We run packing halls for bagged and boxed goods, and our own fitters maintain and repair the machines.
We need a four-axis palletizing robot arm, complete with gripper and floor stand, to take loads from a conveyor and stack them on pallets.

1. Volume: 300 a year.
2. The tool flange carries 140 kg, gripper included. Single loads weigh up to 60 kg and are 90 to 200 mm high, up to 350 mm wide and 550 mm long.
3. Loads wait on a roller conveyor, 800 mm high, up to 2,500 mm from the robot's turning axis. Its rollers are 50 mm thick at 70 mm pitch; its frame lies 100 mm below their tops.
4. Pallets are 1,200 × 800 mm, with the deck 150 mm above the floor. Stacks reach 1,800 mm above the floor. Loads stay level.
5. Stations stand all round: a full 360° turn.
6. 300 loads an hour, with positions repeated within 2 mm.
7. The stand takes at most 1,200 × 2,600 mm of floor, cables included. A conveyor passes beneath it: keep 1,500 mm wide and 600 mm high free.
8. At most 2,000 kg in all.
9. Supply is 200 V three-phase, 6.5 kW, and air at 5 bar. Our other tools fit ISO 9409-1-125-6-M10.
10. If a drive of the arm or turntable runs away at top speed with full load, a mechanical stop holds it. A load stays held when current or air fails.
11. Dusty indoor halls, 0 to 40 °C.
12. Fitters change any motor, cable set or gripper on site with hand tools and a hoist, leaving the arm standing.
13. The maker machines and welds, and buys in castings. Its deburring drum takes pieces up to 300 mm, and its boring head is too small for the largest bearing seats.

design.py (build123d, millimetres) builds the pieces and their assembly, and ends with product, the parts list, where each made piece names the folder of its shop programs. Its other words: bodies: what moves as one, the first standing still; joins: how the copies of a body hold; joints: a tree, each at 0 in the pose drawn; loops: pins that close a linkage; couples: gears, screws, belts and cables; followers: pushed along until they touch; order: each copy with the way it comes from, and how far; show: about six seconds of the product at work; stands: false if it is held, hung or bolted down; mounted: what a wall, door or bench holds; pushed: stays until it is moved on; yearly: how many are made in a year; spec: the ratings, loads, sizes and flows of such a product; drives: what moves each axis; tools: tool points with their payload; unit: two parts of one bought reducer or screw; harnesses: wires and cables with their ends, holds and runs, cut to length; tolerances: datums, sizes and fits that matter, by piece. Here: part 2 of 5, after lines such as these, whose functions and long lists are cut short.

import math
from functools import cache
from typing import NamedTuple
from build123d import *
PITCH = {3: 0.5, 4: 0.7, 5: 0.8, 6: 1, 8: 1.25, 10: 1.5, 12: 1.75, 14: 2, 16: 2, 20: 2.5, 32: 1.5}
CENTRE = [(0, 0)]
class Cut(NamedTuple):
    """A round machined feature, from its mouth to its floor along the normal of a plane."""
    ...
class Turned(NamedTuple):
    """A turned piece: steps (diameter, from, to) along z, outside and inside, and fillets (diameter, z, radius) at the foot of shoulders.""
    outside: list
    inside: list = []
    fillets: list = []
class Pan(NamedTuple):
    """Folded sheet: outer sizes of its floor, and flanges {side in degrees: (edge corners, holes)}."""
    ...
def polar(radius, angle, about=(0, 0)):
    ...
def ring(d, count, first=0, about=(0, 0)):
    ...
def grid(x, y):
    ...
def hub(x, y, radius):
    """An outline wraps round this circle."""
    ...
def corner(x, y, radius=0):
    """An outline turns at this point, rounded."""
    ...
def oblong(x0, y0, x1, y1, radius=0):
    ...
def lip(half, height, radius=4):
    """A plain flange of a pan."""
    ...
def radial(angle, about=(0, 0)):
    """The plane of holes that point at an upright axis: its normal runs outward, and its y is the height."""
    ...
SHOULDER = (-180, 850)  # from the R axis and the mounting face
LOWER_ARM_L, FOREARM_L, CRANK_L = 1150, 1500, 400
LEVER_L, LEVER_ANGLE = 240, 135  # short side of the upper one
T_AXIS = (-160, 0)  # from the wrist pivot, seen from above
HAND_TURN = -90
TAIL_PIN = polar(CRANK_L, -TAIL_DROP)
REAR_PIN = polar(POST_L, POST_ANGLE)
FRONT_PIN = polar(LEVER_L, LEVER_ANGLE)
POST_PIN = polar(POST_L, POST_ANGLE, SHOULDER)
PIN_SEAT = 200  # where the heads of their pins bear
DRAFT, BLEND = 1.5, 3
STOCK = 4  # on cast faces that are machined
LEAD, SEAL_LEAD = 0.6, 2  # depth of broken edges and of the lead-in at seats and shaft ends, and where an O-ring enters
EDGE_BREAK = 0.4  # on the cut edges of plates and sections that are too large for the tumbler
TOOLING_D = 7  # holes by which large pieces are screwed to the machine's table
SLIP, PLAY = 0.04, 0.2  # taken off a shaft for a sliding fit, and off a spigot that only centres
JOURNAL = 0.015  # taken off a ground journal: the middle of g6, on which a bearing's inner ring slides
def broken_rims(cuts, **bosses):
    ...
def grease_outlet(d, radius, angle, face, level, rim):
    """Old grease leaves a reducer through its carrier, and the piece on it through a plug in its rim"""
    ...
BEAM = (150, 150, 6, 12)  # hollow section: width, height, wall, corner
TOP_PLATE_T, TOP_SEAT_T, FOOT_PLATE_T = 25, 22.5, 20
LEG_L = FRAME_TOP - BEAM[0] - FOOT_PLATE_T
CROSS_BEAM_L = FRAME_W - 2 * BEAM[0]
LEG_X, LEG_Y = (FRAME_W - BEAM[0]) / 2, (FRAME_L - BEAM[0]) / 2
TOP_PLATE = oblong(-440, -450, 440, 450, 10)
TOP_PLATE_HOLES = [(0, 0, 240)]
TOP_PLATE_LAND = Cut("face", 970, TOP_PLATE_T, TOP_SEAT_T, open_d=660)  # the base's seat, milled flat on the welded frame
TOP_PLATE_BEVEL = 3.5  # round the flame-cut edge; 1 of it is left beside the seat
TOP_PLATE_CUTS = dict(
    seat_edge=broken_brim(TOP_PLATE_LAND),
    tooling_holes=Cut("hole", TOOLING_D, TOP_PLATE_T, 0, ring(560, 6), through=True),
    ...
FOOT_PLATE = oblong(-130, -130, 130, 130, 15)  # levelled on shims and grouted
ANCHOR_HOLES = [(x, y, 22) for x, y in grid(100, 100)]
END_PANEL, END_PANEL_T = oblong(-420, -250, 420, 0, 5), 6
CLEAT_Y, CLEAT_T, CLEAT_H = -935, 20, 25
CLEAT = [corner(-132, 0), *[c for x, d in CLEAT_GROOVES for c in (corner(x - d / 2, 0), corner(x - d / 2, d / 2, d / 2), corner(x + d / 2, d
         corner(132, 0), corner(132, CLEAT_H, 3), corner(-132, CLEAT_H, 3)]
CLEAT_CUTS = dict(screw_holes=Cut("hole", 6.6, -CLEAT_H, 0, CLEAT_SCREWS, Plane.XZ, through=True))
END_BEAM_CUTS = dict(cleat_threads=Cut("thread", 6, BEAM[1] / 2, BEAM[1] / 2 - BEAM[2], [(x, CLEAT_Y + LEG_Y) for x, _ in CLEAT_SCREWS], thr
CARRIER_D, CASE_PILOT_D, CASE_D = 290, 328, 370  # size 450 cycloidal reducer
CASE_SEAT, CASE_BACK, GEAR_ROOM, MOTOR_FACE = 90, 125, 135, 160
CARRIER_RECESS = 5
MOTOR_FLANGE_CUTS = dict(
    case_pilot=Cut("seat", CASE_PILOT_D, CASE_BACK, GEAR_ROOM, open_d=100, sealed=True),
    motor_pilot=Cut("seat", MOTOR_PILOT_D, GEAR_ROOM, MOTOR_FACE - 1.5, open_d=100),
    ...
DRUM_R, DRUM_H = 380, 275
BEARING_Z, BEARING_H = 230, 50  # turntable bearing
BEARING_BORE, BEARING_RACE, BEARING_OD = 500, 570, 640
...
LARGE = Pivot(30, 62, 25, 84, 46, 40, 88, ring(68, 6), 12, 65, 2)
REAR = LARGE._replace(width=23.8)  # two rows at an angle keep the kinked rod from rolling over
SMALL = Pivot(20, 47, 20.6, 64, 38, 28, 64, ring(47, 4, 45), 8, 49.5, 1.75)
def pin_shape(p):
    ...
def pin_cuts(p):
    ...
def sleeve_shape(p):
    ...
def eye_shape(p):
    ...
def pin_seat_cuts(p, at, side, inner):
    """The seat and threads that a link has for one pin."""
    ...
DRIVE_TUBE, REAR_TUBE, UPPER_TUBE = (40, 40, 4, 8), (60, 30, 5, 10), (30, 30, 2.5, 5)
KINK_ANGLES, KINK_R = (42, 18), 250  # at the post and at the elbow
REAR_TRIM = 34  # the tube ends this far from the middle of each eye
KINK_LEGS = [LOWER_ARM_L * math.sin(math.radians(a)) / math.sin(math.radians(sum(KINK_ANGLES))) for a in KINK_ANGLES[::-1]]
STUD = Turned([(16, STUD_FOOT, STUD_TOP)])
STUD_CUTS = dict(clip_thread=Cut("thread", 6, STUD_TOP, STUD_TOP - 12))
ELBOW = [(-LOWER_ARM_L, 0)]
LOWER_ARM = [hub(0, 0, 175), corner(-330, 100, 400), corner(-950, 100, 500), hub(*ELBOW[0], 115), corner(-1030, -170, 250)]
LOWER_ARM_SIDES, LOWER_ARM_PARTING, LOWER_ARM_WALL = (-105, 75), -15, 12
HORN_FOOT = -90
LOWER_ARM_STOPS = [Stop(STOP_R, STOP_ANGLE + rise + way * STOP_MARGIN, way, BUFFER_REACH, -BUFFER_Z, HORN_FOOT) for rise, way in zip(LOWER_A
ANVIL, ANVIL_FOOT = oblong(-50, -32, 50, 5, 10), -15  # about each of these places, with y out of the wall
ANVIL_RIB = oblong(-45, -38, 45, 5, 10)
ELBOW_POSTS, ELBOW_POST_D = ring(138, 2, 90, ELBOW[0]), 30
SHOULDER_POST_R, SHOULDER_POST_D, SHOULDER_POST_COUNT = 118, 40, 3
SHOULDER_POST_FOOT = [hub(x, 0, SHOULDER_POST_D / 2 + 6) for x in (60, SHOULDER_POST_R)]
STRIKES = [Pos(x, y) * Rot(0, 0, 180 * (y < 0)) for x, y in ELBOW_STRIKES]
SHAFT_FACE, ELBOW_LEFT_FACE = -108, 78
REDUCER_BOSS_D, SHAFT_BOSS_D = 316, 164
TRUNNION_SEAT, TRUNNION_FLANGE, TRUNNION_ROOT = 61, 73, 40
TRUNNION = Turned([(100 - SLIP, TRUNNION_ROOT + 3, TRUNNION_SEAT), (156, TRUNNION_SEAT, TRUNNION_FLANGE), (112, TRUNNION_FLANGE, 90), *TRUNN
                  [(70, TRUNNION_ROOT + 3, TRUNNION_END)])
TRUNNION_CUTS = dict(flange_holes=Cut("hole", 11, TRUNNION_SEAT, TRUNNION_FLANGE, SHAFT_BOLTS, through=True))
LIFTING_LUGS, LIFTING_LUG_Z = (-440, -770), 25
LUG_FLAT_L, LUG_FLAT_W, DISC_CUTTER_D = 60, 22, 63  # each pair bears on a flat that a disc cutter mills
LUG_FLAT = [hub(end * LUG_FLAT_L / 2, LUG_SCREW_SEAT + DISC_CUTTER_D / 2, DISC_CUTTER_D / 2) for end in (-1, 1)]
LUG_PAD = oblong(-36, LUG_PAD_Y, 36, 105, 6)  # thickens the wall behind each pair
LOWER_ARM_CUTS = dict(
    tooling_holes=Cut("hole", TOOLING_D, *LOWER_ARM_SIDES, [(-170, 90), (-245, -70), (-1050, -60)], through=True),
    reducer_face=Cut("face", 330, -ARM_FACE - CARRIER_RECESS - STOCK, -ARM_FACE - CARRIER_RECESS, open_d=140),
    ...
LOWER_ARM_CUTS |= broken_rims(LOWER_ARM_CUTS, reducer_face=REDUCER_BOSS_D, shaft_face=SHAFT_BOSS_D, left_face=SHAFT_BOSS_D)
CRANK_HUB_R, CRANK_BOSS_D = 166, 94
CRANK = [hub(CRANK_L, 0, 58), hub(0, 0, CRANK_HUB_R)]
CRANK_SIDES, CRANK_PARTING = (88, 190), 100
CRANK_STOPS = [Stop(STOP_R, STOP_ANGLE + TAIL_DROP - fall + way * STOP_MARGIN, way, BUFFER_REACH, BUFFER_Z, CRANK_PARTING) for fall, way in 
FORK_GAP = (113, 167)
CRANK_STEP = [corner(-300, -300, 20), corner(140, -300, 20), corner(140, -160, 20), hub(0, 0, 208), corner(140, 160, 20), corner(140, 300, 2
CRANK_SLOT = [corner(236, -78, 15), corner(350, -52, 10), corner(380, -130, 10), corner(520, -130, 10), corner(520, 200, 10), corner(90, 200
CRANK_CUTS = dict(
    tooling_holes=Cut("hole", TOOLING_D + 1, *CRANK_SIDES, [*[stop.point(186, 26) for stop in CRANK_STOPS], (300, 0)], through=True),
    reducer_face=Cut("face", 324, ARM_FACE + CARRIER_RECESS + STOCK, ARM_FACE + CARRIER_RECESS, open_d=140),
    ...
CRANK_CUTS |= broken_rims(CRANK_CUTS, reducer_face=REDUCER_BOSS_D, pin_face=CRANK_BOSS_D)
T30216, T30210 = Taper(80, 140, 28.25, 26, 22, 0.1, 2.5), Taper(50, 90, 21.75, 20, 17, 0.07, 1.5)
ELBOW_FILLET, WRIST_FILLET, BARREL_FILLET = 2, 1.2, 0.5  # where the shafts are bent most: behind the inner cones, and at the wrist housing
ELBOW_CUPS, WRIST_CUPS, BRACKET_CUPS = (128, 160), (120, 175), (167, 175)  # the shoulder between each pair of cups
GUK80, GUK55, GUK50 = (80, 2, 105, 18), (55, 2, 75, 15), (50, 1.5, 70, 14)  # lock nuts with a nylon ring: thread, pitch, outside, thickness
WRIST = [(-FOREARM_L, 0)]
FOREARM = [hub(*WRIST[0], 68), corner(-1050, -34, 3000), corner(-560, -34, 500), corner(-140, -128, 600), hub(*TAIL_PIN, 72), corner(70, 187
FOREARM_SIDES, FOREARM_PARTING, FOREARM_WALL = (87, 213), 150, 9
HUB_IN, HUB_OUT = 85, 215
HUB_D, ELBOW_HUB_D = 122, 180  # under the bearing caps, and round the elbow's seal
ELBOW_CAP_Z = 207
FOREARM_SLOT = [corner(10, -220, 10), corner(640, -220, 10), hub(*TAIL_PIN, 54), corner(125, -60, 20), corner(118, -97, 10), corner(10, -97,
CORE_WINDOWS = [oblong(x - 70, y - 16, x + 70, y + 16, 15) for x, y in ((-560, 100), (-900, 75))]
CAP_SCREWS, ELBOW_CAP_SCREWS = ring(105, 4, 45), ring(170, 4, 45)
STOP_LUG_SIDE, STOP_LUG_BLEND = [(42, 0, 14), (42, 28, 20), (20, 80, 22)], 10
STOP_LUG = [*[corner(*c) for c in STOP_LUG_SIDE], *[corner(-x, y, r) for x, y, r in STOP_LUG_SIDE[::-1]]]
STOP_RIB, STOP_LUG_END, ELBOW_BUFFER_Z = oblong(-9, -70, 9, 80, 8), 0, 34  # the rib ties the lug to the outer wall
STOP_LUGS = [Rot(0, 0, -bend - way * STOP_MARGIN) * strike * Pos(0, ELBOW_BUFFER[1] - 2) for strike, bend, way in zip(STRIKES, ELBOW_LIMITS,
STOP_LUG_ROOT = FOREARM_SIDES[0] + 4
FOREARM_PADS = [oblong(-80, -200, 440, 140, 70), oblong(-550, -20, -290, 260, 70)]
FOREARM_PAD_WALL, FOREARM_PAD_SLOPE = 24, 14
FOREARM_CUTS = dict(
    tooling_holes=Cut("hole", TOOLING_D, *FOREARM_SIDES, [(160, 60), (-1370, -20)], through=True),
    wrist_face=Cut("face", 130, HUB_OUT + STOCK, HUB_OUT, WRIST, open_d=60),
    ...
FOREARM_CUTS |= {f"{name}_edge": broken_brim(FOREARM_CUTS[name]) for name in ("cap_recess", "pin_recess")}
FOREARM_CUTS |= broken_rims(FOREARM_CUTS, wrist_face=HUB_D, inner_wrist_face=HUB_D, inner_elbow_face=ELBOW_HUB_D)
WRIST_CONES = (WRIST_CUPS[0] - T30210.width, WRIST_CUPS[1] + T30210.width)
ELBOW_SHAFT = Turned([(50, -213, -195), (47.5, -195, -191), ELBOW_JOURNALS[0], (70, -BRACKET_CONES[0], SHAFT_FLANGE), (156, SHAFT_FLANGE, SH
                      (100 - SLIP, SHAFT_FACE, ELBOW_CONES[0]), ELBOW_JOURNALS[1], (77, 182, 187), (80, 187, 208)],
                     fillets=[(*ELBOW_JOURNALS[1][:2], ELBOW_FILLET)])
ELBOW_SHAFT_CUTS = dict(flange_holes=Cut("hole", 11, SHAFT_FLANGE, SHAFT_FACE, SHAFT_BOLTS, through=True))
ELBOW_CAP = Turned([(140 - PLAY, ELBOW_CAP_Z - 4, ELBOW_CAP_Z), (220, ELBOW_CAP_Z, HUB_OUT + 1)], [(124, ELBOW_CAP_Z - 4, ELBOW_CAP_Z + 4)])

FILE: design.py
ELBOW_CAP_CUTS = dict(screw_holes=Cut("hole", 5.5, HUB_OUT + 1, ELBOW_CAP_Z, ELBOW_CAP_SCREWS, through=True), sinks=Cut("sink", 11.2, HUB_OUT + 1, ELBOW_CAP_Z, ELBOW_CAP_SCREWS))
CAP_TOP = 225
CAP = Turned([(90 - PLAY, HUB_OUT - 4, HUB_OUT), (HUB_D, HUB_OUT, CAP_TOP)], [(82, HUB_OUT - 4, HUB_OUT + 4)])
CAP_CUTS = dict(screw_holes=Cut("hole", 5.5, CAP_TOP, HUB_OUT, CAP_SCREWS, through=True), sinks=Cut("sink", 11.2, CAP_TOP, HUB_OUT, CAP_SCREWS))

BRACKET = [hub(0, 0, 78), hub(*REAR_PIN, 54), hub(*FRONT_PIN, 42)]
BRACKET_IN, BRACKET_CORE_D = 133, 68
SEAL_BOSS_D, REAR_BOSS_D, FRONT_BOSS_D = 118, 92, 68
BRACKET_CUTS = dict(
    tooling_holes=Cut("hole", TOOLING_D, -PLATE_OUT, -PLATE_IN, [(-70, 150), (190, 150)], through=True),
    cap_face=Cut("face", 132, -HUB_OUT - STOCK, -HUB_OUT, open_d=60),
    rear_pin_face=Cut("face", 100, -PIN_SEAT - STOCK, -PIN_SEAT, [REAR_PIN]),
    front_pin_face=Cut("face", 76, -PIN_SEAT - STOCK, -PIN_SEAT, [FRONT_PIN]),
    outer_seat=Cut("seat", T30210.outside - T30210.grip, -HUB_OUT, -BRACKET_CUPS[1], open_d=68),
    shoulder=Cut("recess", T30210.outside - 10, -BRACKET_CUPS[1], -BRACKET_CUPS[0], open_d=68, through=True),  # a disc cutter passes it, and finishes the inner seat in line
    cap_threads=Cut("thread", 5, -HUB_OUT, -HUB_OUT + 13, CAP_SCREWS),
    **pin_seat_cuts(REAR, REAR_PIN, -1, PLATE_IN),
    **pin_seat_cuts(SMALL, FRONT_PIN, -1, PLATE_IN),
    seal_face=Cut("face", 132, -BRACKET_IN + STOCK, -BRACKET_IN, open_d=60),
    inner_seat=Cut("seat", T30210.outside - T30210.grip, -BRACKET_IN, -BRACKET_CUPS[0], open_d=68),
)
BRACKET_CUTS |= broken_rims(BRACKET_CUTS, cap_face=HUB_D, seal_face=SEAL_BOSS_D, rear_pin_face=REAR_BOSS_D, front_pin_face=FRONT_BOSS_D)

# ---------------------------------------------------------------- wrist: its pivot is the origin

LOCK_RING = (50, 80, 180, 203)  # keyless locking device: bore, outside, from, to
LOCK_SCREWS = ring(65, 11)
LEVER = [hub(0, 0, 70), hub(LEVER_L, 0, 42)]
LEVER_IN = 120
LEVER_CUTS = dict(
    cap_face=BRACKET_CUTS["cap_face"]._replace(open_d=0),
    front_pin_face=BRACKET_CUTS["front_pin_face"]._replace(at=[(LEVER_L, 0)]),
    cap_pilot=Cut("seat", 90, -HUB_OUT, -HUB_OUT + 5, open_d=48),
    ring_seat=Cut("seat", LOCK_RING[1], -HUB_OUT + 5, -LOCK_RING[2], open_d=48),
    shaft_seat=Cut("seat", LOCK_RING[0], -LOCK_RING[2], -LEVER_IN, through=True),
    cap_threads=BRACKET_CUTS["cap_threads"],
    **pin_seat_cuts(SMALL, (LEVER_L, 0), -1, PLATE_IN),
)
LEVER_CUTS |= broken_rims(LEVER_CUTS, cap_face=HUB_D, front_pin_face=FRONT_BOSS_D)
BARREL_D, BARREL_HALF, BARREL_BORE = 96, 72, 56
WRIST_KEY = (16, 10, 125)  # DIN 6885 A
WRIST_KEY_FLOOR, WRIST_KEYWAY = 22, 32.3  # from the axis, in shaft and housing
WRIST_JOURNALS = [(T30210.bore - JOURNAL, WRIST_CONES[0], 191)]
WRIST_SHAFT = Turned([(50 - SLIP, -205, -90), (55, -90, -71), (52.5, -71, -66), (BARREL_BORE - SLIP, -66, BARREL_HALF), (70, BARREL_HALF, WRIST_CONES[0]),
                      *WRIST_JOURNALS, (47.5, 191, 195), (50, 195, 213)],
                     fillets=[(*WRIST_JOURNALS[0][:2], WRIST_FILLET), (BARREL_BORE - SLIP, BARREL_HALF, BARREL_FILLET)])
WRIST_SHAFT_THREADS = [(*GUK50[:2], 213, 195), (*GUK55[:2], -90, -71)]

# The housing and what it carries are drawn upright: z up, y to the robot's right.
T_OUTPUT_Z, T_CASE_SEAT, T_MOTOR_FACE = -62, 32, 84  # the last two from the output face; size 20 cycloidal reducer
NOSE_BOTTOM, NOSE_TOP = -50, T_OUTPUT_Z + T_MOTOR_FACE
NOSE = [hub(*T_AXIS, 90), corner(-10, -68, 8), corner(-10, 68, 8)]
NOSE_PAD = [hub(*T_AXIS, 83), corner(-57, -66, 24), corner(-57, 66, 24)]
T_CASE_BOLTS, T_CARRIER_BOLTS, T_MOTOR_BOLTS = ring(135, 16, 11.25), ring(58, 6), ring(90, 4, 45)
COVER = oblong(-212, -52, -58, 52, 24)
COVER_H, COVER_WALL = 150, 5
COVER_SCREWS = [(x, y) for x in (-180, -100) for y in (-63, 63)]
COVER_FOOT, COVER_FOOT_H, COVER_SCREW_SEAT = oblong(-192, -72, -88, 72, 10), 11.5, 10
COVER_INLET = [(-94, 0)]
COVER_CLIP_AT = [(-186, -6)]
COVER_LUG_X, COVER_LUG_T, COVER_LUG_TOP = -77, 6, COVER_H + 33  # the hand's lead and hose plug into two bulkheads in this lug
COVER_LUG = oblong(COVER_LUG_X - 2, -38, COVER_LUG_X + COVER_LUG_T + 2, 38, 3)
COVER_SOCKETS = [(22, COVER_H + 15), (-22, COVER_H + 15)]
T_GREASE_AT, T_GREASE_FACE = [(T_AXIS[0], 9)], 88  # inlet and vent
T_OUTLET_R, T_OUTLET_ANGLE = 43, 180
GAUGE_D = 6  # a gauge with two pins sets the zero of T between housing and tool flange
NOSE_POCKET = oblong(-76, -54, -46, 54, 10)  # from below
BARREL_BOSSES, BARREL_BOSS_D, BARREL_BOSS_TOP, NOSE_FLOOR = grid(36, 45), 14, 40, NOSE_BOTTOM + 6  # flats for the drill and the clamping screws
HOUSING_CUTS = dict(
    tooling_holes=Cut("hole", TOOLING_D + 1, BARREL_BOSS_TOP, NOSE_FLOOR, BARREL_BOSSES, through=True),
    underside=Cut("face", 190, NOSE_BOTTOM - STOCK, NOSE_BOTTOM, [T_AXIS]),
    case_room=Cut("recess", 148, NOSE_BOTTOM, T_OUTPUT_Z + T_CASE_SEAT, [T_AXIS], open_d=100),
    case_seat=Cut("seat", 124, T_OUTPUT_Z + T_CASE_SEAT, 4, [T_AXIS], open_d=56, sealed=True),
    case_threads=Cut("thread", 6, T_OUTPUT_Z + T_CASE_SEAT, T_OUTPUT_Z + T_CASE_SEAT + 17, ring(135, 16, 11.25, T_AXIS)),
    top=Cut("face", 230, NOSE_TOP + STOCK, NOSE_TOP, [T_AXIS]),
    o_ring_step=Cut("recess", 75.4, NOSE_TOP, NOSE_TOP - 1.5, [T_AXIS], open_d=56),
    motor_pilot=Cut("seat", 70, NOSE_TOP - 1.5, 4, [T_AXIS], open_d=56, through=True),  # 80 mm servo flange
    motor_threads=Cut("thread", 6, NOSE_TOP, NOSE_TOP - 10, ring(90, 4, 45, T_AXIS)),
    cover_threads=Cut("thread", 6, NOSE_TOP, NOSE_TOP - 12, COVER_SCREWS),
    gauge_hole=Cut("ream", GAUGE_D, 90, 80, [(0, -15)], radial(180, T_AXIS)),
    left_face=Cut("face", 104, BARREL_HALF + STOCK, BARREL_HALF, CENTRE, Plane.XZ),
    right_face=Cut("face", 104, -BARREL_HALF - STOCK, -BARREL_HALF, CENTRE, Plane.XZ),
    shaft_seat=Cut("seat", BARREL_BORE, BARREL_HALF, -BARREL_HALF, CENTRE, Plane.XZ, open_d=44, through=True),
)
for hand, side in (("left", 1), ("right", -1)):
    HOUSING_CUTS |= {f"{hand}_grease_spot": Cut("spot", 17.5, side * 90, side * T_GREASE_FACE, T_GREASE_AT, Plane.XZ),
                     f"{hand}_grease_thread": Cut("thread", 10, side * 90, side * 75, T_GREASE_AT, Plane.XZ),
                     f"{hand}_grease_way": Cut("hole", 6, side * 75, side * 34, T_GREASE_AT, Plane.XZ, through=True)}
COVER_CUTS = dict(
    rim=Cut("face", 200, -STOCK, 0, [(-135, 0)]),
    screw_holes=Cut("hole", 6.6, 0, COVER_FOOT_H, COVER_SCREWS, through=True),
    screw_spots=Cut("spot", 12, COVER_FOOT_H, COVER_SCREW_SEAT, COVER_SCREWS),
    inlet=Cut("hole", 20, COVER_H, COVER_H - COVER_WALL, COVER_INLET, through=True),
    clip_thread=Cut("thread", 6, COVER_H, COVER_H - 12, COVER_CLIP_AT, through=True),
    socket_holes=Cut("hole", 16.5, COVER_LUG_X + COVER_LUG_T + 2, COVER_LUG_X - 2, COVER_SOCKETS, Plane.YZ, through=True),
    socket_spots=Cut("spot", 28, COVER_LUG_X - 2, COVER_LUG_X, COVER_SOCKETS, Plane.YZ),
    nut_spots=Cut("spot", 28, COVER_LUG_X + COVER_LUG_T + 2, COVER_LUG_X + COVER_LUG_T, COVER_SOCKETS, Plane.YZ),
)
FLANGE_T = 26
TOOL_BOLTS, TOOL_PIN = ring(125, 6, 30), [(62.5, 0)]  # ISO 9409-1-125-6-M10
TOOL_FLANGE = Turned([(160, 0, FLANGE_T), (32 - SLIP, FLANGE_T, FLANGE_T + 5)], [(80, 0, 6)])
TOOL_FLANGE_CUTS = dict(
    carrier_holes=Cut("hole", 11, 6, FLANGE_T, T_CARRIER_BOLTS, through=True),
    carrier_spots=Cut("spot", 17.5, 6, 16.5, T_CARRIER_BOLTS),
    tool_threads=Cut("thread", 10, 0, FLANGE_T, TOOL_BOLTS, through=True),
    pin_seat=Cut("seat", 10, 0, FLANGE_T, TOOL_PIN, through=True),
    gauge_hole=Cut("ream", GAUGE_D, 80, 72, [(0, FLANGE_T / 2)], radial(180 - HAND_TURN)),
    **grease_outlet(5, T_OUTLET_R, T_OUTLET_ANGLE, FLANGE_T, 16, 80),
)

# ---------------------------------------------------------------- hand: the flange face is the origin, the rails lie along x

HAND_PLATE, HAND_PLATE_T = oblong(-170, -150, 170, 150, 60), 20
RAIL_L, RAIL_W, RAIL_H, RAIL_Y = 720, 40, 80, 110
RAIL_Z = -HAND_PLATE_T - RAIL_H / 2
RAIL_SLOT = [(-4.1, 0), (-4.1, 4), (-9, 4), (-9, 7), (-4.5, 12), (4.5, 12), (9, 7), (9, 4), (4.1, 4), (4.1, 0)]  # slot 8: across, deep
RAIL_CORES = [(0, -20), (0, 20)]
RAIL_VOID = [(-16, -8), (16, -8), (16, 8), (-16, 8)]
RAIL_HALF = [(-RAIL_W / 2 + 2, -RAIL_H / 2), *[(a, d - RAIL_H / 2) for a, d in RAIL_SLOT], (RAIL_W / 2 - 2, -RAIL_H / 2), (RAIL_W / 2, -RAIL_H / 2 + 2),
             *[(RAIL_W / 2 - d, z + a) for _, z in RAIL_CORES for a, d in RAIL_SLOT], (RAIL_W / 2, RAIL_H / 2 - 2)]
RAIL_SECTION = RAIL_HALF + [(-y, -z) for y, z in RAIL_HALF]
RAIL_CUTS = dict(end_threads=Cut("thread", 8, RAIL_L / 2, RAIL_L / 2 - 18, RAIL_CORES, Plane.YZ))
RAIL_SCREWS = [(x, y) for y in (-RAIL_Y, RAIL_Y) for x in (-120, 0, 120)]
HAND_CLIP_AT = [(80, -118)]
# The hold-down presses loads of 80 to 220 high on to the tines
PRESS_BORE, PRESS_STROKE, PRESS_BODY, PRESS_GUIDES = 50, 175, oblong(-33, -48, 33, 48, 6), [(0, -37), (0, 37)]
PRESS_SCREWS = grid(23.25, 23.25)  # ISO 21287, bore 50
PRESS_END = -HAND_PLATE_T - PRESS_STROKE - 50
YOKE_TOP, YOKE_FACE = PRESS_END - 6, PRESS_END - 18
PRESS_PORTS, PRESS_SWITCHES = [(0, -40), (0, PRESS_END + 16)], [(-16, -62), (16, PRESS_END + 42)]
GRID, GRID_T, GRID_PAD_T = oblong(-86, -230, 86, 230, 15), 10, 8
GRID_WINDOWS = [oblong(x0, min(way * y, way * 214), x1, max(way * y, way * 214), 8) for x0, x1, y in ((-70, -36, 12), (-18, 18, 48), (36, 70, 12)) for way in (-1, 1)]
GRID_CUTS = dict(screw_holes=Cut("hole", 6.6, GRID_T, 0, PRESS_SCREWS, through=True))
GRID_PAD_HOLES = [(x, y, 12) for x, y in PRESS_SCREWS]
HAND_PLATE_CUTS = dict(
    clip_thread=Cut("thread", 6, 0, -12, HAND_CLIP_AT),
    ring_seat=Cut("seat", 80, 0, -6),
    pin_seat=Cut("seat", 10, 0, -HAND_PLATE_T, TOOL_PIN, through=True),
    flange_holes=Cut("hole", 11, 0, -HAND_PLATE_T, TOOL_BOLTS, through=True),
    rail_holes=Cut("hole", 9, 0, -HAND_PLATE_T, RAIL_SCREWS, through=True),
    rail_spots=Cut("spot", 15, 0, -11, RAIL_SCREWS),
    cylinder_holes=Cut("hole", 9, -6, -HAND_PLATE_T, PRESS_SCREWS, through=True),
    cylinder_spots=Cut("spot", 14, -6, -14.5, PRESS_SCREWS),
)
CENTRING_RING = Turned([(80 - SLIP, -6, 5.5)], [(64, -6, 5.5)])
FORK_X, FORK_DROP, FORK_SWING = 170, 160, 45
HANGER_Z = -HAND_PLATE_T - RAIL_H
FORK_SHAFT_D, FORK_HUB_R = 30, 28
UNIT_BOLTS, UNIT_FLANGE_T = [(-58.5, 0), (58.5, 0)], 14  # UCFL206
LEG_SIDE = [(19, FORK_DROP - 19, 18), (19, FORK_DROP + 40, 3), (78, FORK_DROP + 40, 20), (78, 135, 15), (59, 110, 15)]
HANGER_LEG = ([*[corner(-x, y, r) for x, y, r in LEG_SIDE[::-1]], *[corner(*c) for c in LEG_SIDE]], [(x, FORK_DROP, 15) for x, _ in UNIT_BOLTS])
HANGER_SCREWS = [(x, y) for x in (-48, 0) for y in (-RAIL_Y, RAIL_Y)]
HANGER_TUBE, HANGER_TUBE_L = (40, 40, 2, 4), 480
FORK_SHAFT = Turned([(FORK_SHAFT_D, -202, 202)])
FORK_PLATE_T, FORK_ARM_Y, CYLINDER_Y = 10, 78, 112  # the cylinders lie under the beams, clear of a driver on the flange's screws
BAR_AT, FINGER_BAR, FINGER_BAR_L = (60, -165), (30, 30, 3, 4), 550  # 229 are clear between the tines and the bearings
BAR_TOP = BAR_AT[1] + FINGER_BAR[1] / 2
SADDLE = [(-15, 15.15, 0), (15.15, 15.15, 4), (15.15, -15.15, 4), (-15, -15.15, 0), (-15, -27, 3), (31, -27, 14)]  # the arm wraps three sides of the bar, and is welded along them on both faces
FORK_ARM = [hub(0, 0, FORK_HUB_R), corner(BAR_AT[0] - 15, -36, 20), *[corner(BAR_AT[0] + x, BAR_AT[1] + y, r) for x, y, r in SADDLE], corner(88, -8, 65)]
SHAFT_HOLE = (0, 0, FORK_SHAFT_D + 0.3)
CYLINDER_STROKE, CYLINDER_L = 80, 414  # ISO 15552, bore 63: pin to pin, run out
CYLINDER_PORTS = [(52, 0), (213, 0)]
CYLINDER_SWITCHES = [(94, 13), (174, 23)]  # along and across the barrel: fork open, fork shut
REAR_CLEVIS_GAP, REAR_CLEVIS_W = 40, 70  # ISO 15552 MP2
LUG_T, BUSH_D = 15, 18
LUG_OFFSET = (REAR_CLEVIS_GAP - LUG_T) / 2 - 0.5  # two lugs fill that clevis
LEVER_PIN = (CYLINDER_STROKE / 2, CYLINDER_STROKE / 2 / math.tan(math.radians(FORK_SWING / 2)))
FORK_LEVER, FORK_LEVER_HOLES = [hub(0, 0, FORK_HUB_R), hub(*LEVER_PIN, 17)], [SHAFT_HOLE]
FORK_LEVER_CUTS = dict(bush_seat=Cut("ream", BUSH_D, LUG_T, 0, [LEVER_PIN], through=True))
ANCHOR_X, ANCHOR_DROP = FORK_X + LEVER_PIN[0] - CYLINDER_L, FORK_DROP - LEVER_PIN[1]
HOSE_HOLES, HOSE_HOLE_D, HOSE_BUNDLE_D = [(-18, -50), (-18, 50)], 25, 13
HANGER = Pan(140, 320, 5, 6, {90: HANGER_LEG, 270: HANGER_LEG, 0: lip(149, 100)}, [(x, y, 9) for x, y in HANGER_SCREWS] + [(x, y, HOSE_HOLE_D) for x, y in HOSE_HOLES], edge=EDGE_BREAK)
LUG_BACK, LUG_TOP = HANGER.thickness - HANGER.length / 2 - FORK_X - ANCHOR_X, ANCHOR_DROP - HANGER.thickness  # it fills the hanger's corner
CYLINDER_LUG = [hub(0, 0, 17), corner(12, LUG_TOP), corner(LUG_BACK + 8, LUG_TOP), corner(LUG_BACK, LUG_TOP - 8), corner(LUG_BACK, -25)]
CYLINDER_LUG_CUTS = dict(bush_seat=Cut("ream", BUSH_D, LUG_T, 0, through=True))
FINGER_D, FINGER_DROP, FINGER_REACH, FINGER_BEND, FINGER_CHAMFER = 12, 130, 185, 25, 2
FINGERS = [70 * (k - 3.5) for k in range(8)]
SIDE_PLATE_SCREWS = [(-210, 0), (0, 0), (210, 0)]
FINGER_BAR_CUTS = dict(finger_holes=Cut("hole", FINGER_D + 0.2, 15, -15, [(x, 0) for x in FINGERS], through=True),
                       nut_holes=Cut("hole", 9, -15, -12, SIDE_PLATE_SCREWS, Plane.XZ, through=True))
SIDE_PLATE, SIDE_PLATE_T = oblong(-270, -95, 270, 12, 8), 2
SIDE_PLATE_HOLES = [(x, y, 6.6) for x, y in SIDE_PLATE_SCREWS]
VALVE_SCREWS = [(0, -50), (0, 50)]
VALVE_BOX = Pan(110, 330, 2, 2, {90: lip(51, 75), 270: lip(51, 75), 0: lip(161, 75), 180: lip(161, 75)},
                [(z, y, 9) for _, z in RAIL_CORES for y in (-RAIL_Y, RAIL_Y)] + [(x, y, 6.6) for x, y in VALVE_SCREWS], edge=EDGE_BREAK)
VALVE_ROWS = {"Fork 1": (66, 44), "Fork 2": (-44, -66), "Hold-down": (-11, 11)}  # two hoses, and two switch leads over them
VALVE_OUTLET_X, VALVE_INLET, VALVE_SOCKET, VALVE_DUMP, VALVE_H = -22, (24, -14), (24, 14), (24, 55), 40


# ================================================================ features

def arcs(nodes, inset=0):
    """The arcs of an anticlockwise outline: centre, radius (negative where hollow), heading in, turn. Straights join them."""
    headings = [math.degrees(math.atan2(b[1] - a[1], b[0] - a[0]) + math.asin((a[2] - b[2]) / math.dist(a[:2], b[:2]))) for a, b in zip(nodes, nodes[1:] + nodes[:1])]
    found = []
    for k, (x, y, radius, rounding) in enumerate(nodes):
        heading, centre = headings[k - 1], (x, y)
        turn = (headings[k] - heading) % 360
        if not radius:
            turn = (turn + 180) % 360 - 180
            radius = math.copysign(rounding, turn)
            centre = polar(radius, heading + 90, polar(-radius * math.tan(math.radians(turn / 2)), heading, centre))
        found.append((centre, radius - inset, heading, turn))
    return found


def outline(nodes, inset=0):
    """The face inside an outline of hubs and corners."""
    points = [[polar(radius, heading - 90 + turn * share, centre) for share in (0, 0.5, 1)] for centre, radius, heading, turn in arcs(nodes, inset)]
    edges = []
    for (start, middle, end), following in zip(points, points[1:] + points[:1]):
        if math.dist(start, end) > 1e-4:
            edges.append(Edge.make_three_point_arc(start, middle, end))
        if math.dist(end, following[0]) > 1e-4:
            edges.append(Edge.make_line(end, following[0]))
    return Face(Wire(edges))


def slab(nodes, low, high, plane=Plane.XY, edge=0):
    """An outline extruded between two levels, with rounded edges."""
    with BuildPart() as part:
        extrude(plane.offset(min(low, high)) * outline(nodes), abs(high - low), dir=plane.z_dir)
        if edge:
            ends = part.faces().filter_by(plane).sort_by(Axis(plane.origin, plane.z_dir))
            fillet(ends[0].edges() + ends[-1].edges(), edge)
    return part.part


def drafted(nodes, low, parting, high, edge, inset=0):
    """An outline drawn both ways from a parting plane, with draft and rounded edges."""
    with BuildPart() as part:
        section = Plane.XY.offset(parting) * outline(nodes, inset)
        for level, way in ((high, 1), (low, -1)):
            if level != parting:
                extrude(section if way > 0 else -section, abs(level - parting) - inset, taper=DRAFT)
                fillet(part.faces().sort_by(Axis.Z)[-1 if way > 0 else 0].edges(), edge)
    return part.part


def disc(d, low, high, at=CENTRE, plane=Plane.XY, mode=Mode.ADD):
    with Locations(*[plane.location * Pos(x, y, (low + high) / 2) for x, y in at]):
        Cylinder(d / 2, abs(high - low), mode=mode)


def bore(d, low, high, at=CENTRE, plane=Plane.XY):
    disc(d, low, high, at, plane, Mode.SUBTRACT)


def spun(points, at=CENTRE, plane=Plane.XY, mode=Mode.ADD):
    """A section of (radius, z) points or corners, revolved."""
    solid = Solid.revolve(Plane.XZ * outline([p if len(p) == 4 else corner(*p) for p in points]), 360, Axis.Z)
    add([plane.location * Pos(x, y) * solid for x, y in at], mode=mode)


def boss(d, root, top, at=CENTRE, plane=Plane.XY, mode=Mode.ADD, on=None):
    """A round cast boss, d across at its top, with draft, blended into the face that it stands on."""
    face = root if on is None else on
    r = d / 2 + abs(top - face) * math.tan(math.radians(DRAFT))
    foot = [(r, root)] if on is None else [(r + BLEND + 0.5, root), (r + BLEND, on), corner(r, on, BLEND)]
    spun([(0, root), *foot, (d / 2, top), (0, top)], at, plane, mode)


def machine(cuts):
    """Takes machined features out of the piece. Threads are plain, with the tap drill running on."""
    for c in cuts.values():
        r, down = c.d / 2, math.copysign(1, c.floor - c.mouth)
        wall = [(r, c.mouth), (r, c.floor)]
        if c.kind in ("rim", "brim"):
            free = LEAD if c.kind == "rim" else -LEAD
            spun([(r - free, c.mouth), (r + free, c.mouth), (r + free, c.floor + down * LEAD)], c.at, c.plane, Mode.SUBTRACT)
            continue
        if c.sealed:
            wall = [(r + SEAL_LEAD * math.tan(math.radians(30)), c.mouth), (r, c.mouth + down * SEAL_LEAD), (r, c.floor)]
        elif c.kind in ("seat", "ream"):
            wall = [(r + LEAD, c.mouth), (r, c.mouth + down * LEAD), (r, c.floor)]
        elif c.kind == "sink":
            wall = [(r, c.mouth), (1, c.mouth + down * (r - 1))]
        elif c.kind == "thread" and not c.through:
            core = r - PITCH[c.d] / 2
            wall += [(core, c.floor), (core, c.floor + down * 3 * PITCH[c.d])]
        point = 0.3 * c.d if c.kind in ("hole", "ream") and not c.through else 0  # the drill's
        spun([(0, c.mouth), *wall, (0, wall[-1][1] + down * point)], c.at, c.plane, Mode.SUBTRACT)

def land(c):
    """Faces a ring and leaves a spigot, with a lead-in, standing in it."""
    r, down = c.open_d / 2, math.copysign(1, c.floor - c.mouth)
    spun([(r - LEAD, c.mouth), (c.d / 2, c.mouth), (c.d / 2, c.floor), (r, c.floor), (r, c.mouth + down * LEAD)], mode=Mode.SUBTRACT)


def contour(steps, side):
    """(radius, z) along turned steps, outside (1) or inside (-1), with a lead-in at each end and shoulder."""
    points = []
    for k, (d, low, high) in enumerate(steps):
        r, edge = d / 2, d / 2 - side * LEAD
        before, after = [not 0 <= n < len(steps) or side * (d - steps[n][0]) > 3.5 for n in (k - 1, k + 1)]
        points += [(edge, low), (r, low + LEAD)] if before else [(r, low)]
        points += [(r, high - LEAD), (edge, high)] if after else [(r, high)]
    return points


def turned_piece(shape, cuts={}):
    rounding = {(d / 2, z): radius for d, z, radius in shape.fillets}
    with BuildPart() as part:
        for steps, side, mode in ((shape.outside, 1, Mode.ADD), (shape.inside, -1, Mode.SUBTRACT)):
            if steps:
                spun([(0, steps[0][1]), *[corner(*point, rounding.get(point, 0)) for point in contour(steps, side)], (0, steps[-1][2])], mode=mode)
        machine(cuts)
    return part.part


def plate_piece(nodes, thickness, holes=(), cuts={}, windows=(), edge=0):
    with BuildPart() as part:
        with BuildSketch():
            add(outline(nodes))
            for window in windows:
                add(outline(window), mode=Mode.SUBTRACT)
            for x, y, d in holes:
                with Locations((x, y)):
                    Circle(d / 2, mode=Mode.SUBTRACT)
        extrude(amount=thickness)
        if edge:
            sides = part.faces().filter_by(Plane.XY)
            chamfer([cut_edge for side in sides for cut_edge in side.outer_wire().edges()], edge)
        machine(cuts)
    return part.part


def hollow_section(size, plane):
    width, height, wall, radius = size
    with BuildSketch(plane) as section:
        RectangleRounded(width, height, radius)
        RectangleRounded(width - 2 * wall, height - 2 * wall, radius - wall, mode=Mode.SUBTRACT)
    return section.sketch


def tube_piece(size, length, mitred=False, cuts={}, edge=0):
    """A hollow section along x. Mitres pass through the ends of its centre line; its long side is toward -y."""
    with BuildPart() as part:
        extrude(hollow_section(size, Plane.YZ), length / 2 + size[0] * mitred, both=True)
        if edge:
            chamfer(part.faces().filter_by(Plane.YZ).edges(), edge)
        if mitred:
            for end in (-1, 1):
                split(bisect_by=Plane((end * length / 2, 0, 0), z_dir=(-end, -1, 0)))
        machine(cuts)
    return part.part


def pan_flange(pan, side):
    """The flat of a flange, from the end of its bend outward along y."""
    (edge, holes), bend = pan.flanges[side], pan.radius + pan.thickness
    with BuildPart() as part:
        add(plate_piece([corner(edge[0][0], bend), corner(edge[-1][0], bend), *edge[::-1]], pan.thickness, holes))
        if pan.edge:
            sides = part.faces().filter_by(Plane.XY)
            chamfer([cut_edge for face in sides for cut_edge in face.outer_wire().edges().sort_by(Axis.Y)[1:]], pan.edge)
    return part.part


def pan_piece(pan):
    t, bend = pan.thickness, pan.radius + pan.thickness
    reach = {side: (pan.width if side % 180 else pan.length) / 2 - bend for side in (0, 90, 180, 270)}
    with BuildPart() as part:
        add(plate_piece(oblong(-reach[180], -reach[270], reach[0], reach[90]), t, pan.holes))
        for window in pan.windows:
            add(slab(window, 0, t), mode=Mode.SUBTRACT)
        for side, (edge, _) in pan.flanges.items():
            half = edge[-1][0]
            root = Plane.YZ.offset(reach[side]) * outline(oblong(-half, 0, half, t))
            fold = Solid.revolve(root, 90, Axis((reach[side], 0, bend), (0, -1, 0)))
            flange = Plane.YZ.offset(reach[side] + pan.radius) * pan_flange(pan, side)
            add([Rot(0, 0, side) * fold, Rot(0, 0, side) * flange])
    return part.part


# ================================================================ pedestal

def make_side_beam():
    return tube_piece(BEAM, 2 * LEG_Y, mitred=True)


def make_end_beam():
    return tube_piece(BEAM, 2 * LEG_X, mitred=True, cuts=END_BEAM_CUTS)


def make_cross_beam():
    return tube_piece(BEAM, CROSS_BEAM_L)


def make_pedestal_post():
    return tube_piece(BEAM, LEG_L)


def make_floor_plate():
    return plate_piece(FOOT_PLATE, FOOT_PLATE_T, ANCHOR_HOLES)


def make_top_plate():
    with BuildPart() as part:
        add(plate_piece(TOP_PLATE, TOP_PLATE_T, TOP_PLATE_HOLES))
        chamfer(part.faces().sort_by(Axis.Z)[-1].outer_wire().edges(), TOP_PLATE_BEVEL)
        land(TOP_PLATE_LAND)
        machine(TOP_PLATE_CUTS)
    return part.part


def make_end_panel():
    return plate_piece(END_PANEL, END_PANEL_T, edge=EDGE_BREAK)


def make_cable_cleat():
    return plate_piece(CLEAT, CLEAT_T, cuts=CLEAT_CUTS)


# ================================================================ base and turret

@cache
def base_skin():
    with BuildPart() as part:
        spun(BASE_DRUM)
        add(drafted(BASE_SNOUT, -STOCK, -STOCK, BASE_SNOUT_H, 4))
        split(bisect_by=Plane.XZ.offset(PANEL_Y), keep=Keep.BOTTOM)
        foot = drafted(BASE_FOOT, -STOCK, -STOCK, BASE_FOOT_H, 3)
        with PolarLocations(0, 2):
            add([foot, foot.mirror(Plane.XZ)])
    return part.part


@cache
def base_room():
    with BuildPart() as part:
        spun(BASE_ROOM)
        add(slab(POST_BLOCK, 200, DRUM_H, edge=6), mode=Mode.SUBTRACT)
        add(slab(BASE_WINDOW, 290, PANEL_Y + 20, Plane.XZ))
    return part.part


def make_base():
    with BuildPart() as part:
        add(base_skin())
        add(base_room(), mode=Mode.SUBTRACT)
        spun(BASE_COLUMN_ROOM, mode=Mode.SUBTRACT)
        land(BEARING_LAND)
        add(slab(oblong(*POST_NOTCH), POST_SEAT, DRUM_H), mode=Mode.SUBTRACT)
        machine(BASE_CUTS)
    return part.part


def make_connector_panel():
    return pan_piece(PANEL)


def make_battery_cover():
    return plate_piece(BATTERY_COVER, BATTERY_COVER_T, BATTERY_COVER_HOLES)


def make_battery_board():
    return plate_piece(oblong(-BOARD_L / 2, -BOARD_W / 2, BOARD_L / 2, BOARD_W / 2), BOARD_T, [(x, y, 3.2) for x, y in BOARD_HOLES] + HOLDER_PEGS)


def make_fitting_ring():
    with BuildPart() as part:
        disc(FITTING_D, 0, FITTING_T)
        for x, y, d in FITTING_HOLES:
            bore(d, 0, FITTING_T, [(x, y)])
    return part.part


def make_glide_plate():
    return plate_piece(GLIDE, GLIDE_T, cuts=GLIDE_CUTS)


def make_coil_guard():
    return plate_piece(GUARD, GUARD_T, cuts=GUARD_CUTS)


def table_skin():
    with BuildPart() as part:
        for face, relief_d, floor in ((TABLE_Z - STOCK, BEARING_RACE + 8, TABLE_Z + 3), (TURRET_Z + STOCK, TURRET_PILOT_D - 3 * STOCK, TURRET_Z)):
            boss(BEARING_OD, TABLE_PARTING, face)
            boss(relief_d, face, floor, mode=Mode.SUBTRACT)
            boss(CASE_PILOT_D - 3 * STOCK, face, TABLE_PARTING, mode=Mode.SUBTRACT)
        extrude(Plane.XY.offset(TABLE_PARTING) * outline(RISER_WINDOW), TURRET_Z - TABLE_Z, both=True, taper=-DRAFT, mode=Mode.SUBTRACT)
        rims = [edge for edge in part.edges() if edge.length < 100 and edge.bounding_box().size.Z < 0.1 and abs(edge.center().Z - TABLE_PARTING) > 1]
        fillet(rims, BLEND)
    return part.part


def make_turntable():
    with BuildPart() as part:
        add(table_skin())
        machine(TABLE_CUTS)
    return part.part


def turret_ear():
    with BuildPart() as part:
        add(slab(EAR, TURRET_Z + STOCK, EAR_Z[1], edge=3))
        spun(POST_WAY, mode=Mode.SUBTRACT)
        boss(EAR_BOSS_D, -EAR_BOSS_L, 0, plane=EAR_SEATS[0])
        spun(BUFFER_ROOM, plane=EAR_SEATS[0], mode=Mode.SUBTRACT)
    return part.part


@cache
def turret_skin():
    with BuildPart() as part:
        spun(TURRET_NECK)
        for side in (-1, 1):  # the deck ends inside the cheeks, which run flush into their columns
            add(slab(oblong(-DECK_R, DECK_Z - 20, DECK_R, DECK_TOP), side * (CHEEK_OUT - 7), side * DECK_R, Plane.XZ), mode=Mode.SUBTRACT)
        add(slab(TURRET_COLUMNS, FLANGE_TOP - 5, DECK_Z + 15))
        add(slab(TURRET_NOSE, -CHEEK_IN - 20, CHEEK_IN + 20, Plane.XZ))
        boss(DRAIN_FLAT_D, DECK_Z, DRAIN_FLAT_Z, NOSE_DRAINS, mode=Mode.SUBTRACT)
        add(slab(TURRET_RIB, -10, 10, Plane.XZ))
        for side in (-1, 1):
            low, high = sorted((side * CHEEK_IN, side * CHEEK_OUT))
            add(Plane.XZ * drafted(CHEEK, low, side * (CHEEK_IN + 7), high, 6))
            disc(2 * CHEEK_R - 16, side * CHEEK_RING, side * CHEEK_IN, [SHOULDER], Plane.XZ)
            disc(LEAD_BOSS_D, side * 170, side * LEAD_BOSS_Y, LEAD_HOLES, Plane.XZ)
        add(Plane.XZ * drafted(CHEEK_LUG, CHEEK_IN + 2, CHEEK_IN + 7, CHEEK_LUG_OUT, 3))
        disc(58, LIFTING_PAD_Z - 24, LIFTING_PAD_Z, LIFTING_PADS)
        disc(20, LIFTING_PAD_Z - 24, LIFTING_PAD_Z, [(POST_PIN[0], (PLATE_IN + PLATE_OUT) / 2)])  # the third foot on the mill's table
        add(slab(POST, -PLATE_OUT, -PLATE_IN, Plane.XZ, edge=4))
        add(Plane.XZ * drafted(POST_ROOT, -PLATE_OUT - 28, -PLATE_OUT + 8, -PLATE_OUT + 8, 5))
        boss(POST_BOSS_D, -PLATE_OUT + 5, -PIN_SEAT - STOCK, [POST_PIN], Plane.XZ)
        add(slab(CONDUIT_BOX, *CONDUIT_BOX_Z, edge=5))
        ear = turret_ear()
        add([ear, ear.mirror(Plane.XZ)])
        for pad, depth in STOP_PADS:
            add(slab(pad, -depth, 0, STOP_PAD))
    return part.part


@cache
def turret_room():  # for the R motor, the harness and the reducers
    with BuildPart() as part:
        disc(2 * NECK_BORE_R, BEARING_Z, DECK_Z - 10)
        add(slab(oblong(-NECK_BORE_R + 5, -162, NECK_BORE_R - 5, 162, 150), DECK_Z - 20, DECK_TOP + 2))
        add(slab(TURRET_COLUMN_ROOM, FLANGE_TOP + 10, DECK_Z - 14))
        add(slab(oblong(34, 150, 124, 284, 8), CONDUIT_BOX_Z[0] + 14, DECK_Z - 16))
        bore(STOP_BOSS_D, -STOP_BOSS_L, 0, plane=STOP_PAD)
        disc(CASE_PILOT_D - 2 * STOCK, -CHEEK_OUT, CHEEK_OUT, [SHOULDER], Plane.XZ)
        for side in (-1, 1):
            boss(CASE_D - 2 * STOCK, side * (ARM_FACE + CASE_SEAT + STOCK), side * (CHEEK_OUT + 40), [SHOULDER], Plane.XZ)
            disc(STOP_D - 2 * STOCK, side * (CHEEK_IN - 7), side * (CHEEK_OUT - 16), STOP_AT, Plane.XZ)
            boss(LEAD_WAY_D - 3 * STOCK, side * 150, side * (LEAD_BOSS_Y - 14), LEAD_HOLES, Plane.XZ)
            add(slab(CHEEK_POCKET, side * (CHEEK_IN - 7), side * POCKET_FLOOR, Plane.XZ, edge=6))
    return part.part


def make_turret():
    with BuildPart() as part:
        add(turret_skin())
        add(turret_room(), mode=Mode.SUBTRACT)
        land(TURRET_LAND)
        for cuts in (TURRET_CUTS, TURRET_EDGES, TURRET_LEFT_CUTS, TURRET_RIGHT_CUTS):
            machine(cuts)
    return part.part


def make_motor_flange():
    with BuildPart() as part:
        disc(CASE_D, CASE_BACK, MOTOR_FACE)
        machine(MOTOR_FLANGE_CUTS)
    return part.part


def make_stop_pin():
    return turned_piece(STOP_PIN)


def make_stop_post():
    return plate_piece(STOP_POST, POST_T, cuts=STOP_POST_CUTS)


def make_stop_pivot():
    return turned_piece(STOP_PIVOT, STOP_PIVOT_CUTS)


def make_stop_lever():
    return plate_piece(STOP_LEVER, STOP_LEVER_T, cuts=STOP_LEVER_CUTS)


def make_rating_plate():
    return plate_piece(RATING_PLATE, RATING_PLATE_T, RATING_PLATE_HOLES)


# ================================================================ arm

def shoulder_horn(stop, foot):
    side = math.copysign(1, stop.z)
    low, high = sorted((foot, side * HORN_TOP))
    with BuildPart() as part:
        add(drafted(stop.horn(HORN), low, stop.parting, high, 4))
        boss(HORN_RELIEF_D, side * (HORN_TOP + 1), side * HORN_ROOT, mode=Mode.SUBTRACT)
    return part.part


@cache
def lower_arm_skin():
    right, left = LOWER_ARM_SIDES
    with BuildPart() as part:
        add(drafted(LOWER_ARM, right, LOWER_ARM_PARTING, left, 18))
        boss(REDUCER_BOSS_D, right + 15, -ARM_FACE - CARRIER_RECESS - STOCK)
        boss(SHAFT_BOSS_D, right + 5, SHAFT_FACE - STOCK, ELBOW, on=right)
        boss(SHAFT_BOSS_D, left - 5, ELBOW_LEFT_FACE + STOCK, ELBOW, on=left)
        for stop in LOWER_ARM_STOPS:
            add(shoulder_horn(stop, HORN_FOOT))
    return part.part


@cache
def lower_arm_room():
    right, left = LOWER_ARM_SIDES
    with BuildPart() as part:
        add(drafted(LOWER_ARM, right, LOWER_ARM_PARTING, left, 8, inset=LOWER_ARM_WALL))
        boss(290, right, LOWER_ARM_CUTS["carrier_threads"].floor, mode=Mode.SUBTRACT)
        boss(160, right, LOWER_ARM_CUTS["shaft_seat"].floor, ELBOW, mode=Mode.SUBTRACT)
        boss(140, left, LOWER_ARM_CUTS["left_seat"].floor, ELBOW, mode=Mode.SUBTRACT)
        boss(186, left, TRUNNION_ROOT, mode=Mode.SUBTRACT)
        for side in LOWER_ARM_SIDES:
            boss(ELBOW_POST_D, side, LOWER_ARM_PARTING, ELBOW_POSTS, mode=Mode.SUBTRACT)
            boss(SHOULDER_POST_D, side, LOWER_ARM_PARTING, ring(2 * SHOULDER_POST_R, SHOULDER_POST_COUNT), mode=Mode.SUBTRACT)
        foot = drafted(SHOULDER_POST_FOOT, TRUNNION_ROOT + 1, left, left, 3)
        with PolarLocations(0, SHOULDER_POST_COUNT):
            add(foot, mode=Mode.SUBTRACT)
        for block in (drafted(ANVIL, ANVIL_FOOT, left, left, 4), drafted(ANVIL_RIB, right, right, ANVIL_FOOT + 6, 4)):
            add([Pos(*ELBOW[0]) * strike * block for strike in STRIKES], mode=Mode.SUBTRACT)
        pad = drafted(LUG_PAD, 8, left, left, 3)
        add([Pos(x, 0) * pad for x in LIFTING_LUGS], mode=Mode.SUBTRACT)
        for d, end in ((180, right - 80), (86, left + 60)):
            boss(d, LOWER_ARM_PARTING, end)
            boss(86, LOWER_ARM_PARTING, end, ELBOW)
    return part.part


def make_lower_arm():
    with BuildPart() as part:
        add(lower_arm_skin())
        add(lower_arm_room(), mode=Mode.SUBTRACT)
        flat = slab(LUG_FLAT, -LUG_FLAT_W / 2, LUG_FLAT_W / 2)
        add([Pos(x, 0, LIFTING_LUG_Z) * flat for x in LIFTING_LUGS], mode=Mode.SUBTRACT)
        machine(LOWER_ARM_CUTS)
    return part.part


def make_trunnion():
    return turned_piece(TRUNNION, TRUNNION_CUTS)


@cache
def crank_skin():
    inner, outer = CRANK_SIDES
    with BuildPart() as part:
        add(drafted(CRANK, inner, CRANK_PARTING, outer, 6))
        add(drafted(CRANK_STEP, FORK_GAP[0] + 2, outer + 2, outer + 2, 8), mode=Mode.SUBTRACT)
        boss(REDUCER_BOSS_D, CRANK_PARTING, ARM_FACE + CARRIER_RECESS + STOCK, on=FORK_GAP[0] + 2)
        for stop in CRANK_STOPS:
            add(shoulder_horn(stop, inner))
        boss(CRANK_BOSS_D, outer - 5, PIN_SEAT + STOCK, [(CRANK_L, 0)], on=outer)
        for end in (inner, outer):
            boss(160, end, CRANK_PARTING, mode=Mode.SUBTRACT)
    return part.part


def crank_room():
    return slab(CRANK_SLOT, *FORK_GAP, edge=5)


def make_crank():
    with BuildPart() as part:
        add(crank_skin())
        add(crank_room(), mode=Mode.SUBTRACT)
        machine(CRANK_CUTS)
    return part.part


@cache
def forearm_skin():
    with BuildPart() as part:
        add(drafted(FOREARM, FOREARM_SIDES[0], FOREARM_PARTING, FOREARM_SIDES[1], 13))
        boss(HUB_D, HUB_OUT - 20, HUB_OUT + STOCK, WRIST)
        boss(HUB_D, HUB_IN + 20, HUB_IN - STOCK, WRIST)
        boss(ELBOW_HUB_D, HUB_IN + 8, HUB_IN - STOCK)
        lug = drafted(STOP_LUG, STOP_LUG_END, STOP_LUG_ROOT, STOP_LUG_ROOT, 4)
        add([place * lug for place in STOP_LUGS])
        fillet(part.edges(Select.NEW), STOP_LUG_BLEND)
    return part.part


@cache
def forearm_room():
    inner, outer = FOREARM_SIDES
    with BuildPart() as part:
        add(drafted(FOREARM, inner, FOREARM_PARTING, outer, 6, inset=FOREARM_WALL))
        bore(172, inner, outer)  # the sleeves round the bearings
        bore(130, inner, outer, WRIST)
        bore(250, ELBOW_CAP_Z - 20, outer)
        bore(150, inner, outer, [TAIL_PIN])
        rib = slab(STOP_RIB, inner, outer)
        add([place * rib for place in STOP_LUGS], mode=Mode.SUBTRACT)
        for pad in FOREARM_PADS:
            extrude(Plane.XY.offset(inner + FOREARM_WALL) * outline(pad), FOREARM_PAD_WALL - FOREARM_WALL, taper=90 - FOREARM_PAD_SLOPE, mode=Mode.SUBTRACT)
        add(slab(FOREARM_SLOT, *FORK_GAP, edge=5))
        for window in CORE_WINDOWS:
            add(drafted(window, inner - 40, inner + 30, inner + 30, 2))
    return part.part


def forearm_bore_cores():
    with BuildPart() as part:
        for end in (HUB_IN - 40, HUB_OUT + 40):
            boss(114, FOREARM_PARTING, end)
            boss(68, FOREARM_PARTING, end, WRIST)
    return part.part

def make_forearm():
    with BuildPart() as part:
        add(forearm_skin())
        add(forearm_room(), mode=Mode.SUBTRACT)
        add(forearm_bore_cores(), mode=Mode.SUBTRACT)
        machine(FOREARM_CUTS)
    return part.part


def make_elbow_shaft():
    return turned_piece(ELBOW_SHAFT, ELBOW_SHAFT_CUTS)


def make_elbow_cap():
    return turned_piece(ELBOW_CAP, ELBOW_CAP_CUTS)


def make_bearing_cap():
    return turned_piece(CAP, CAP_CUTS)


PLATE_PARTING = -(PLATE_IN + PLATE_OUT) / 2


@cache
def bracket_skin():
    with BuildPart() as part:
        add(drafted(BRACKET, -PLATE_OUT, PLATE_PARTING, -PLATE_IN, 5))
        boss(HUB_D, PLATE_PARTING, -HUB_OUT - STOCK, on=-PLATE_OUT)
        boss(SEAL_BOSS_D, PLATE_PARTING, -BRACKET_IN + STOCK, on=-PLATE_IN)
        boss(REAR_BOSS_D, PLATE_PARTING, -PIN_SEAT - STOCK, [REAR_PIN], on=-PLATE_OUT)
        boss(FRONT_BOSS_D, PLATE_PARTING, -PIN_SEAT - STOCK, [FRONT_PIN], on=-PLATE_OUT)
    return part.part


def hub_core(d):
    with BuildPart() as part:
        for way in (-1, 1):
            boss(d, PLATE_PARTING, PLATE_PARTING + way * 90)
    return part.part


def make_elbow_bracket():
    with BuildPart() as part:
        add(bracket_skin())
        add(hub_core(BRACKET_CORE_D), mode=Mode.SUBTRACT)
        machine(BRACKET_CUTS)
    return part.part


def straight_rod(size, length, pivot):
    """A tube coped to its two eyes."""
    with BuildPart() as part:
        extrude(hollow_section(size, Plane.YZ), -length)
        bore(pivot.eye_d, -size[1], size[1], [(0, 0), (-length, 0)])
    return part.part


def make_drive_rod():
    return straight_rod(DRIVE_TUBE, LOWER_ARM_L, LARGE)


def make_upper_rod():
    return straight_rod(UPPER_TUBE, FOREARM_L, SMALL)


def make_rear_rod():
    heading = 180 - KINK_ANGLES[0]
    start = polar(REAR_TRIM, heading)
    with BuildPart() as part:
        with BuildLine() as path:
            FilletPolyline(start, polar(KINK_LEGS[0], heading), polar(REAR_TRIM, KINK_ANGLES[1], ELBOW[0]), radius=KINK_R)
        sweep(hollow_section(REAR_TUBE, Plane(start, x_dir=polar(1, heading + 90), z_dir=polar(1, heading))), path.line)
        bore(REAR.eye_d, -REAR_TUBE[1], REAR_TUBE[1], CENTRE + ELBOW)
    return part.part


def make_large_eye():
    return turned_piece(eye_shape(LARGE))


def make_rear_eye():
    return turned_piece(eye_shape(REAR))


def make_small_eye():
    return turned_piece(eye_shape(SMALL))


def make_large_pin():
    return turned_piece(pin_shape(LARGE), pin_cuts(LARGE))


def make_rear_pin():
    return turned_piece(pin_shape(REAR), pin_cuts(REAR))


def make_small_pin():
    return turned_piece(pin_shape(SMALL), pin_cuts(SMALL))


def make_large_sleeve():
    return turned_piece(sleeve_shape(LARGE))


def make_rear_sleeve():
    return turned_piece(sleeve_shape(REAR))


def make_small_sleeve():
    return turned_piece(sleeve_shape(SMALL))


def make_clip_stud():
    return turned_piece(STUD, STUD_CUTS)


# ================================================================ wrist

def make_wrist_shaft():
    with BuildPart() as part:
        add(turned_piece(WRIST_SHAFT))
        with BuildSketch(Plane.YZ.offset(WRIST_KEY_FLOOR)):
            SlotOverall(WRIST_KEY[2], WRIST_KEY[0], rotation=90)
        extrude(amount=WRIST_KEY[1], mode=Mode.SUBTRACT)
    return part.part


@cache
def lever_skin():
    with BuildPart() as part:
        add(drafted(LEVER, -PLATE_OUT, PLATE_PARTING, -PLATE_IN, 5))
        boss(HUB_D, PLATE_PARTING, -HUB_OUT - STOCK, on=-PLATE_OUT)
        boss(76, PLATE_PARTING, -LEVER_IN, on=-PLATE_IN)
        boss(FRONT_BOSS_D, PLATE_PARTING, -PIN_SEAT - STOCK, [(LEVER_L, 0)], on=-PLATE_OUT)
    return part.part


def make_wrist_lever():
    with BuildPart() as part:
        add(lever_skin())
        machine(LEVER_CUTS)
    return part.part


@cache
def housing_skin():
    end = BARREL_HALF + STOCK
    with BuildPart() as barrel:
        disc(BARREL_D, -end, end, plane=Plane.XZ)
        add(drafted(oblong(-BARREL_D, -end, BARREL_D, end, 10), -BARREL_D, 0, BARREL_D, 1), mode=Mode.INTERSECT)
    with BuildPart() as part:
        add(drafted(NOSE, NOSE_FLOOR, 0, NOSE_TOP - 1, 5))
        add(drafted(NOSE_PAD, 10, 10, NOSE_TOP + STOCK, 2))
        boss(168, -10, NOSE_BOTTOM - STOCK, [T_AXIS])
        add(drafted(NOSE_POCKET, NOSE_BOTTOM - STOCK, NOSE_BOTTOM - STOCK, -1, 6), mode=Mode.SUBTRACT)
        add(barrel.part)
        for top in (-BARREL_BOSS_TOP, BARREL_BOSS_TOP):
            boss(BARREL_BOSS_D, 0, top, BARREL_BOSSES)
        boss(50, 34, BARREL_D / 2 + 2)  # it stands on this pad to be milled
    return part.part


def housing_cores():
    with BuildPart() as part:
        spun([(0, -90), (55, -90), (58, 0), (31, 0), (29, 60), (0, 60)], [T_AXIS])
        spun([(0, -120), (23, -119), (23, 119), (0, 120)], plane=Plane.XZ)
    return part.part


def make_wrist_housing():
    with BuildPart() as part:
        add(housing_skin())
        add(housing_cores(), mode=Mode.SUBTRACT)
        machine(HOUSING_CUTS)
        add(slab(oblong(-WRIST_KEY[0] / 2, 0, WRIST_KEY[0] / 2, WRIST_KEYWAY), -BARREL_HALF, BARREL_HALF, Plane.XZ), mode=Mode.SUBTRACT)
    return part.part


@cache
def cover_skin():
    with BuildPart() as part:
        add(drafted(COVER, -STOCK, -STOCK, COVER_H, 12))
        add(drafted(COVER_FOOT, -STOCK, -STOCK, COVER_FOOT_H, 2))
        add(drafted(COVER_LUG, COVER_H - 4, COVER_H - 4, COVER_LUG_TOP, 1))
    return part.part


def cover_room():
    with BuildPart() as part:
        add(drafted(COVER, -60, -STOCK, COVER_H, 7, inset=COVER_WALL))
        boss(14, COVER_H, COVER_CUTS["clip_thread"].floor, COVER_CLIP_AT, mode=Mode.SUBTRACT, on=COVER_H - COVER_WALL)
    return part.part


def make_motor_cover():
    with BuildPart() as part:
        add(cover_skin())
        add(cover_room(), mode=Mode.SUBTRACT)
        machine(COVER_CUTS)
    return part.part


def make_tool_flange():
    return turned_piece(TOOL_FLANGE, TOOL_FLANGE_CUTS)
